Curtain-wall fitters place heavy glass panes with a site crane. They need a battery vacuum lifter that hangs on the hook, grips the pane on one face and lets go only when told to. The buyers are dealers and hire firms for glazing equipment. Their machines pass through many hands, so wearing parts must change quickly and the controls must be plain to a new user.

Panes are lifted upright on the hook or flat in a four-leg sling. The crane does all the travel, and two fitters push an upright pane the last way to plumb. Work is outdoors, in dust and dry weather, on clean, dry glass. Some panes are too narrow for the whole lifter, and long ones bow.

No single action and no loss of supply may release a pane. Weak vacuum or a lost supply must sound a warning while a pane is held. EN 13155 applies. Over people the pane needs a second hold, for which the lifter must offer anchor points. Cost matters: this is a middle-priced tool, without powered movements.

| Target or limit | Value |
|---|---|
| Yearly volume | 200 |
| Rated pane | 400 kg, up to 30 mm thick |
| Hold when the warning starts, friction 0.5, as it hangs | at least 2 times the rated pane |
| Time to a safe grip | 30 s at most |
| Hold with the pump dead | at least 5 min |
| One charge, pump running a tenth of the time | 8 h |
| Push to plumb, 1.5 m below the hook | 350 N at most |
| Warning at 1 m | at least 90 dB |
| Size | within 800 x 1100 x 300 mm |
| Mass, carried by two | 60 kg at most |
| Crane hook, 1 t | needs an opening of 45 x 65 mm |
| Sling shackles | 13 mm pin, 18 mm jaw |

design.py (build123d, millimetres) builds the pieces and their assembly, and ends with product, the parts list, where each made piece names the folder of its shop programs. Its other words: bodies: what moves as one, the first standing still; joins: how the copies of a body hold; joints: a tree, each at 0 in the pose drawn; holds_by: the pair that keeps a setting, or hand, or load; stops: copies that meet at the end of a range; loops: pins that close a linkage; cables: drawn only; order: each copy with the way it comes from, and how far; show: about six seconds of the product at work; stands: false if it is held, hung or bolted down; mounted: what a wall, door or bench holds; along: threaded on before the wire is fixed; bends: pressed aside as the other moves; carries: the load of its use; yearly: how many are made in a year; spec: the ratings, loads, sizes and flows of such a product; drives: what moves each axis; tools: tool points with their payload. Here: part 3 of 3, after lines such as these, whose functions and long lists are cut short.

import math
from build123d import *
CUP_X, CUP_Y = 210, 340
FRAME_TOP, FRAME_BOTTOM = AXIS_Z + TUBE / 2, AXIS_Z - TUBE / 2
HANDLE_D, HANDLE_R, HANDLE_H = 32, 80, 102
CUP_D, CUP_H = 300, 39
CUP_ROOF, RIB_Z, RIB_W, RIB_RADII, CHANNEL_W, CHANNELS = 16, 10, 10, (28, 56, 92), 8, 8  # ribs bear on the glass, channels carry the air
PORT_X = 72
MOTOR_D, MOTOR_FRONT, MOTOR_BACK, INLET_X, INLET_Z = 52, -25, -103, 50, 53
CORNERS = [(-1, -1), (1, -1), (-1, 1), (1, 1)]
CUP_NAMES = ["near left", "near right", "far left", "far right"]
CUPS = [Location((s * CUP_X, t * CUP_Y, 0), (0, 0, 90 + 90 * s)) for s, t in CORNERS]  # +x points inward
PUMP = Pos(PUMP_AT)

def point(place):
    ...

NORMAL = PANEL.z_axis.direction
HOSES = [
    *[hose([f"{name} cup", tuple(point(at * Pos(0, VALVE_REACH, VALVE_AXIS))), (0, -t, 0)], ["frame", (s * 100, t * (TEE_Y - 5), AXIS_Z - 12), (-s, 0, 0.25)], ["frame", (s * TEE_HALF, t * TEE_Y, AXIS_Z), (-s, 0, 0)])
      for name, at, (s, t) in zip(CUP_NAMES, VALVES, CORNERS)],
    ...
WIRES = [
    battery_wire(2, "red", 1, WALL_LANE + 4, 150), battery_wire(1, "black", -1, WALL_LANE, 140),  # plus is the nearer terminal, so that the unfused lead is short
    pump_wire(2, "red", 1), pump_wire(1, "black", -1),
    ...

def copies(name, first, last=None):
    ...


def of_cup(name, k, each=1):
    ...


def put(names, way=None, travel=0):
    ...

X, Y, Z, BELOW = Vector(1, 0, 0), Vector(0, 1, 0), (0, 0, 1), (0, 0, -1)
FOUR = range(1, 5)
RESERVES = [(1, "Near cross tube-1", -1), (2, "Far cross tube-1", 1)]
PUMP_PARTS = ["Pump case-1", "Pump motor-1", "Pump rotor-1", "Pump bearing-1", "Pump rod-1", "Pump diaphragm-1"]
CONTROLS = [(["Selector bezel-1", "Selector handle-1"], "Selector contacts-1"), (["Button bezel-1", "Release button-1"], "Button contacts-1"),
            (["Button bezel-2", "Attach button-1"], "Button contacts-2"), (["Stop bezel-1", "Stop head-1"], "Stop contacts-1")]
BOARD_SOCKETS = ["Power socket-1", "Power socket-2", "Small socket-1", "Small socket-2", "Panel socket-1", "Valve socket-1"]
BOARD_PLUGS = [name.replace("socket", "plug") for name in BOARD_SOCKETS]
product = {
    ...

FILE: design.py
    # Air: cup, screen, cup valve, tee, feed pipe, branch tee with the display's tube, filter and water trap, solenoid valve, the two reserves, strainer, check valve, pump.
    # Anaerobic sealant seals and locks every pipe thread. It is one circuit, for dry, clean glass; over people, straps round the pane are meant to hang in the sling tabs as the second hold, but their sideways pull when they catch an upright pane isn't worked out yet.
    # Hold: the pump keeps -68 to -75 kPa; the alarm is set at -66 kPa and sounds at -64 kPa at the latest. There the four cups pull with 17.4 kN inside their lips (r 147).
    # Under the hook the rated pane leans by 15 degrees; it slides at 2.0 times its weight with a friction of 0.5, and at 3.0 times with 0.8.
    # Supply: the 12 V 12 Ah battery feeds four fuses side by side, so that none takes another's rail with it; AWG 16 and XT60 to battery and pump, AWG 22 elsewhere.
    # Pump rail, F1 10 A: stop relay K2 and pump relay K1 in series, 30 A each. The motor takes 4 A, and 18 A for the 0.1 s of a start, which F1 bears; a stall opens it.
    # Control rail, F2 3 A, 0.6 A at most: stop button (panel plug 6, 7), then selector (12 to 15). The stop drops K2 and K1, and no valve coil can be driven; the cups stay evacuated.
    # "Run" feeds K2, the vacuum switch (valve plug 5, 6) that works K1, the attach button (panel plug 8, 9) and its coil (valve plug 3, 4; 0.33 A), and the meter (panel plug 1, 2).
    # Release coil, 0.33 A (valve plug 1, 2): the selector, held against its spring, gives its plus, and the release button (panel plug 10, 11) its minus. No single short or knock vents the cups.
    # Watch rail, F3 1 A, 0.1 A, ahead of stop and selector; a 9 V block on the board takes over for 6 hours if it fails, and is changed yearly.
    # Latching relay K3 is set and reset with the valve. While it is set, the watch rail feeds the vacuum display (panel plug 3 to 5) and the alarm; "run" and "release" light the display too.
    # Alarm: the sounder (sounder plug) lies on a break contact of K4, which only the live pump rail and the display's output together hold open.
    # So with a pane attached it sounds on low vacuum, stop, "off", a blown pump or control fuse, a dead battery or a broken display lead; an empty lifter is silent.
    # Charge socket, 14.7 V 2 A (charger plug): through a blocking diode and F4 3 A, so its pin is dead, and a short or a reversed plug there does nothing.
    "cables": HOSES + WIRES,
    "order": [
        # Each reserve is finished alone, with all its seams in reach: pipe and bosses are welded and tapped, and the chips washed out; then it is capped and leak-tested under water at 1 bar.
        *[{"group": f"reserve {k}", "steps": [put(tube), put(f"Feed pipe-{k}", Y * t, 70), put(f"Port boss-{k}", Y * -t, 20), put(f"Port boss-{k + 2}", BELOW, 20),
                                              put(f"Tube cap-{2 * k - 1}", -X, 15), put(f"Tube cap-{2 * k}", X, 15)]} for k, tube, t in RESERVES],
        put("Beam-1"), put(["@reserve 1"], X, 30), put(["@reserve 2"], X, 30), put("Beam-2", X, 30), put("Lifting lug-1", -X, 30),
        put(copies("Sling tab", 1, 4), Z, 30), put(copies("Handle", 1, 2), Z, 60), put(copies("Box ledge", 1, 4), BELOW, 20),
        # The frame is reamed from outside and coated here; then the reserves are lined with epoxy tank sealer through their drains.
        put(copies("Screw plug", 1, 2), BELOW, 20),
        put([f"Pivot bush-{k}" for k in (1, 4, 5, 8)], -X, 25), put([f"Pivot bush-{k}" for k in (2, 3, 6, 7)], X, 25),
        *[{"group": f"{side.lower()} end", "steps": [put(f"{side} box end-1"), put(f"Clinch nut M5-{k}", BELOW, 140)]} for side, k in (("Near", 9), ("Far", 10))],
        {"group": "box", "steps": [
            put("Box body-1"), put("Battery tray-1", [(0, 0, 5), (10, 0, 0), (0, 0, 140)]),
            put(copies("Clinch nut M5", 1, 4), [(0, 0, -10), (25, 0, 0), (0, 0, 30)]), put(copies("Clinch nut M5", 5, 8), [(0, 0, -10), (-25, 0, 0), (0, 0, 30)]),
            put(copies("Clinch nut M5", 11, 12) + copies("Standoff", 1, 4), BELOW, 40),
            put(copies("Clinch nut M6", 1, 2), [(0, 0, 30), (20, 0, 0), (0, 0, 120)]), put(copies("Clinch nut M6", 3, 4), [(0, 0, 30), (-80, 0, 0), (0, 0, 120)]),
            put(["@near end"], -Y, 30), put(["@far end"], Y, 30),  # the box is coated after this
            put(copies("Wire saddle", 2, 3), [(0, 0, 8), (-70, 0, 0), (0, 0, 140)]), put(copies("Wire clip", 1, 2), [(25, 0, 0), (0, 0, 100)]),
            put("Control strip-1", NORMAL, 20),
            *[step for k, (front, contacts) in zip(FOUR, CONTROLS) for step in (put(front, NORMAL, 40), put(f"Ring nut-{k}", [NORMAL * -20, X * -60, (0, 0, 110)]), put(contacts, [NORMAL * -8, X * -65, (0, 0, 110)]))],
            put(["Vacuum display-1", "Display window-1"], NORMAL, 60), put(["Battery meter-1", "Meter window-1"], NORMAL, 40),
            put("Charge socket-1", Y, 30), put("Charge socket nut-1", [(0, -40, 0), (0, 0, 60)]),
            put("Sounder-1", [(0, -35, 0), (0, 0, 70)]), put("Sounder ring-1", Y, 20)]},
        put(["@box"], Z, 200), put(copies("Box washer", 1, 4), BELOW, 15), put(copies("Box screw", 1, 4), BELOW, 25),
        put(copies("Push-in fitting", 1, 2), [(0, 45, 0), (0, 0, 130)]), put(copies("Push-in fitting", 3, 4), [(0, -45, 0), (-10, 0, 0), (0, 0, 130)]),
        put("Wire saddle-1", Z, 150), put("Hose tee-1", -Y, 20), put("Hose tee-2", Y, 20),
        {"group": "manifold", "steps": [
            put("Manifold-1"), put("Screw plug-3", -Y, 20), put("Push-in fitting-5", -Y, 35), put("Push-in fitting-6", Y, 20),
            put(["Filter body-1", "Filter element-1", "Filter bowl-1"], Z, 20), put("Branch tee-1", Z, 20), put("Check valve-1", Z, 90),
            put(copies("Duct seal", 1, 2), Z, 70), put("Solenoid valve-1", Z, 80), put(copies("Long screw", 1, 2), Z, 80), put("Vacuum switch-1", Z, 80)]},
        put(["@manifold"], Z, 140), put(copies("Screw M5", 11, 12), BELOW, 20),
        {"group": "pump", "steps": [  # the head's screws and washers come fitted with the pump
            put(PUMP_PARTS + ["Pump head-1"]), put(copies("Lock washer", 1, 4), Z, 10), put(copies("Long screw", 3, 6), Z, 40),
            put("Pump foot-1", -Y, 30), put("Pump foot-2", Y, 30), put(copies("Screw M4", 1, 2), -Y, 30), put(copies("Screw M4", 3, 4), Y, 30),
            put(copies("Buffer", 1, 4), BELOW, 20), put(copies("Buffer screw", 1, 4), Z, 100)]},
        put(["@pump"], [(0, 0, 16), (2, 12, 0), (0, 0, 140)]), put(copies("Buffer nut", 1, 4), BELOW, 20),
        {"group": "board", "steps": [put("Relay board-1"), put(BOARD_SOCKETS, Z, 15)]},
        put(["@board"], [(0, 0, 30), (0, -12, 0), (0, 0, 100)]), put(copies("Screw M3", 1, 4), Z, 130), put(BOARD_PLUGS, Z, 130),
        put("Side pad-1", [(20, 0, 0), (0, 0, 140)]), put("Side pad-2", [(-20, 0, 0), (0, 0, 140)]), put("Battery-1", [(0, 0, 20), (3, 0, 0), (0, 0, 130)]),
        {"group": "strap", "steps": [put("Battery strap-1"), put("Battery pad-1", BELOW, 120), put("Side pad-3", [(0, 10, 0), (0, 0, -90)]), put("Side pad-4", [(0, -10, 0), (0, 0, -90)])]},
        put(["@strap"], Z, 140), put(copies("Screw M5", 13, 14), Z, 140),
        {"group": "cover", "steps": [put("Cover-1"), put("Nameplate-1", Z, 10), *[put([f"Blind rivet-{k}", f"Rivet mandrel-{k}"], Z, 15) for k in FOUR], put(copies("Label", 1, 3), Z, 10)]},
        put(["@cover"], Z, 70), put(copies("Screw M5", 1, 10), Z, 70),
        *[step for k, (s, _) in zip(FOUR, CORNERS) for step in (
            {"group": f"cup unit {k}", "steps": [  # the cup comes out of its mould with the insert in it
                put(f"Cup insert-{k}"), put(f"Cup-{k}", BELOW, 45), put(of_cup("Dowel", k, 2), Z, 25), put(f"Inlet screen-{k}", BELOW, 35), put(f"Port seal-{k}", Z, 15),
                put(f"Cup holder-{k}", Z, 20), put([f"Cup valve-{k}", f"Valve lever-{k}"], Z, 80), put(of_cup("Cup screw", k, 6), Z, 100)]},
            put([f"@cup unit {k}"], BELOW, 80), put(f"Pivot bolt-{k}", X * s, 125), put(f"Pivot washer-{k}", X * -s, 60), put(f"Pivot nut-{k}", X * -s, 60))],
    ],
    "show": [
        {"move": {"selector": 45}, "seconds": 0.5},
        {"move": {"pump": 1080, **{f"{name} rock": t * 6 for name, (_, t) in zip(CUP_NAMES, CORNERS)}}, "seconds": 1},
        {"move": {"pump": 2160, **{f"{name} rock": -t * 6 for name, (_, t) in zip(CUP_NAMES, CORNERS)}}, "seconds": 1},
        {"move": {"pump": 2880, "attach": 4, **{f"{name} rock": 0 for name in CUP_NAMES}}, "seconds": 0.8},
        {"move": {"pump": 3600, "attach": 0, **{f"{name} valve": 90 for name in CUP_NAMES}}, "seconds": 0.8},
        {"move": {f"{name} valve": 0 for name in CUP_NAMES}, "seconds": 0.7},
        {"move": {"selector": -45}, "seconds": 0.5},
        {"move": {"release": 4}, "seconds": 0.3},
        {"move": {"release": 0, "selector": 0, "stop": 5}, "seconds": 0.5},
    ],
    "stands": False,
    "mounted": ["Lifting lug-1"],
    "carries": [{"on": copies("Cup", 1, 4), "newtons": 3924, "way": (1, 0, 0)}],  # an upright pane of 400 kg; under the hook it leans by about 15 degrees
    "spec": {
        "grams": 50000,
        "size": [2 * CUP_X + CUP_D, 2 * CUP_Y + CUP_D, FRAME_TOP + HANDLE_H + HANDLE_D / 2],
        "volts": 12, "watts": 55,
        "loads": [{"on": "Sling tab-4", "newtons": 2200, "way": (-0.3, -0.5, 0.8)}, {"on": "Handle-1", "newtons": 530, "way": Z},
                  {"on": "Cup-4", "newtons": 981, "way": BELOW}],  # a cup's share of a flat pane
        "flows": [{"of": "air", "bar": 0.75, "in": tuple(point(at * Pos(PORT_X, 0, CUP_ROOF + 1))), "out": tuple(point(PUMP * Pos(INLET_X - 18, 0, INLET_Z))),
                   "open": {f"{name} valve": 0}, "shut": {f"{name} valve": 90}, "bore": 4} for name, at in zip(CUP_NAMES, CUPS)],  # from each cup to the pump's inlet, at 75 kPa under the air
    },
}
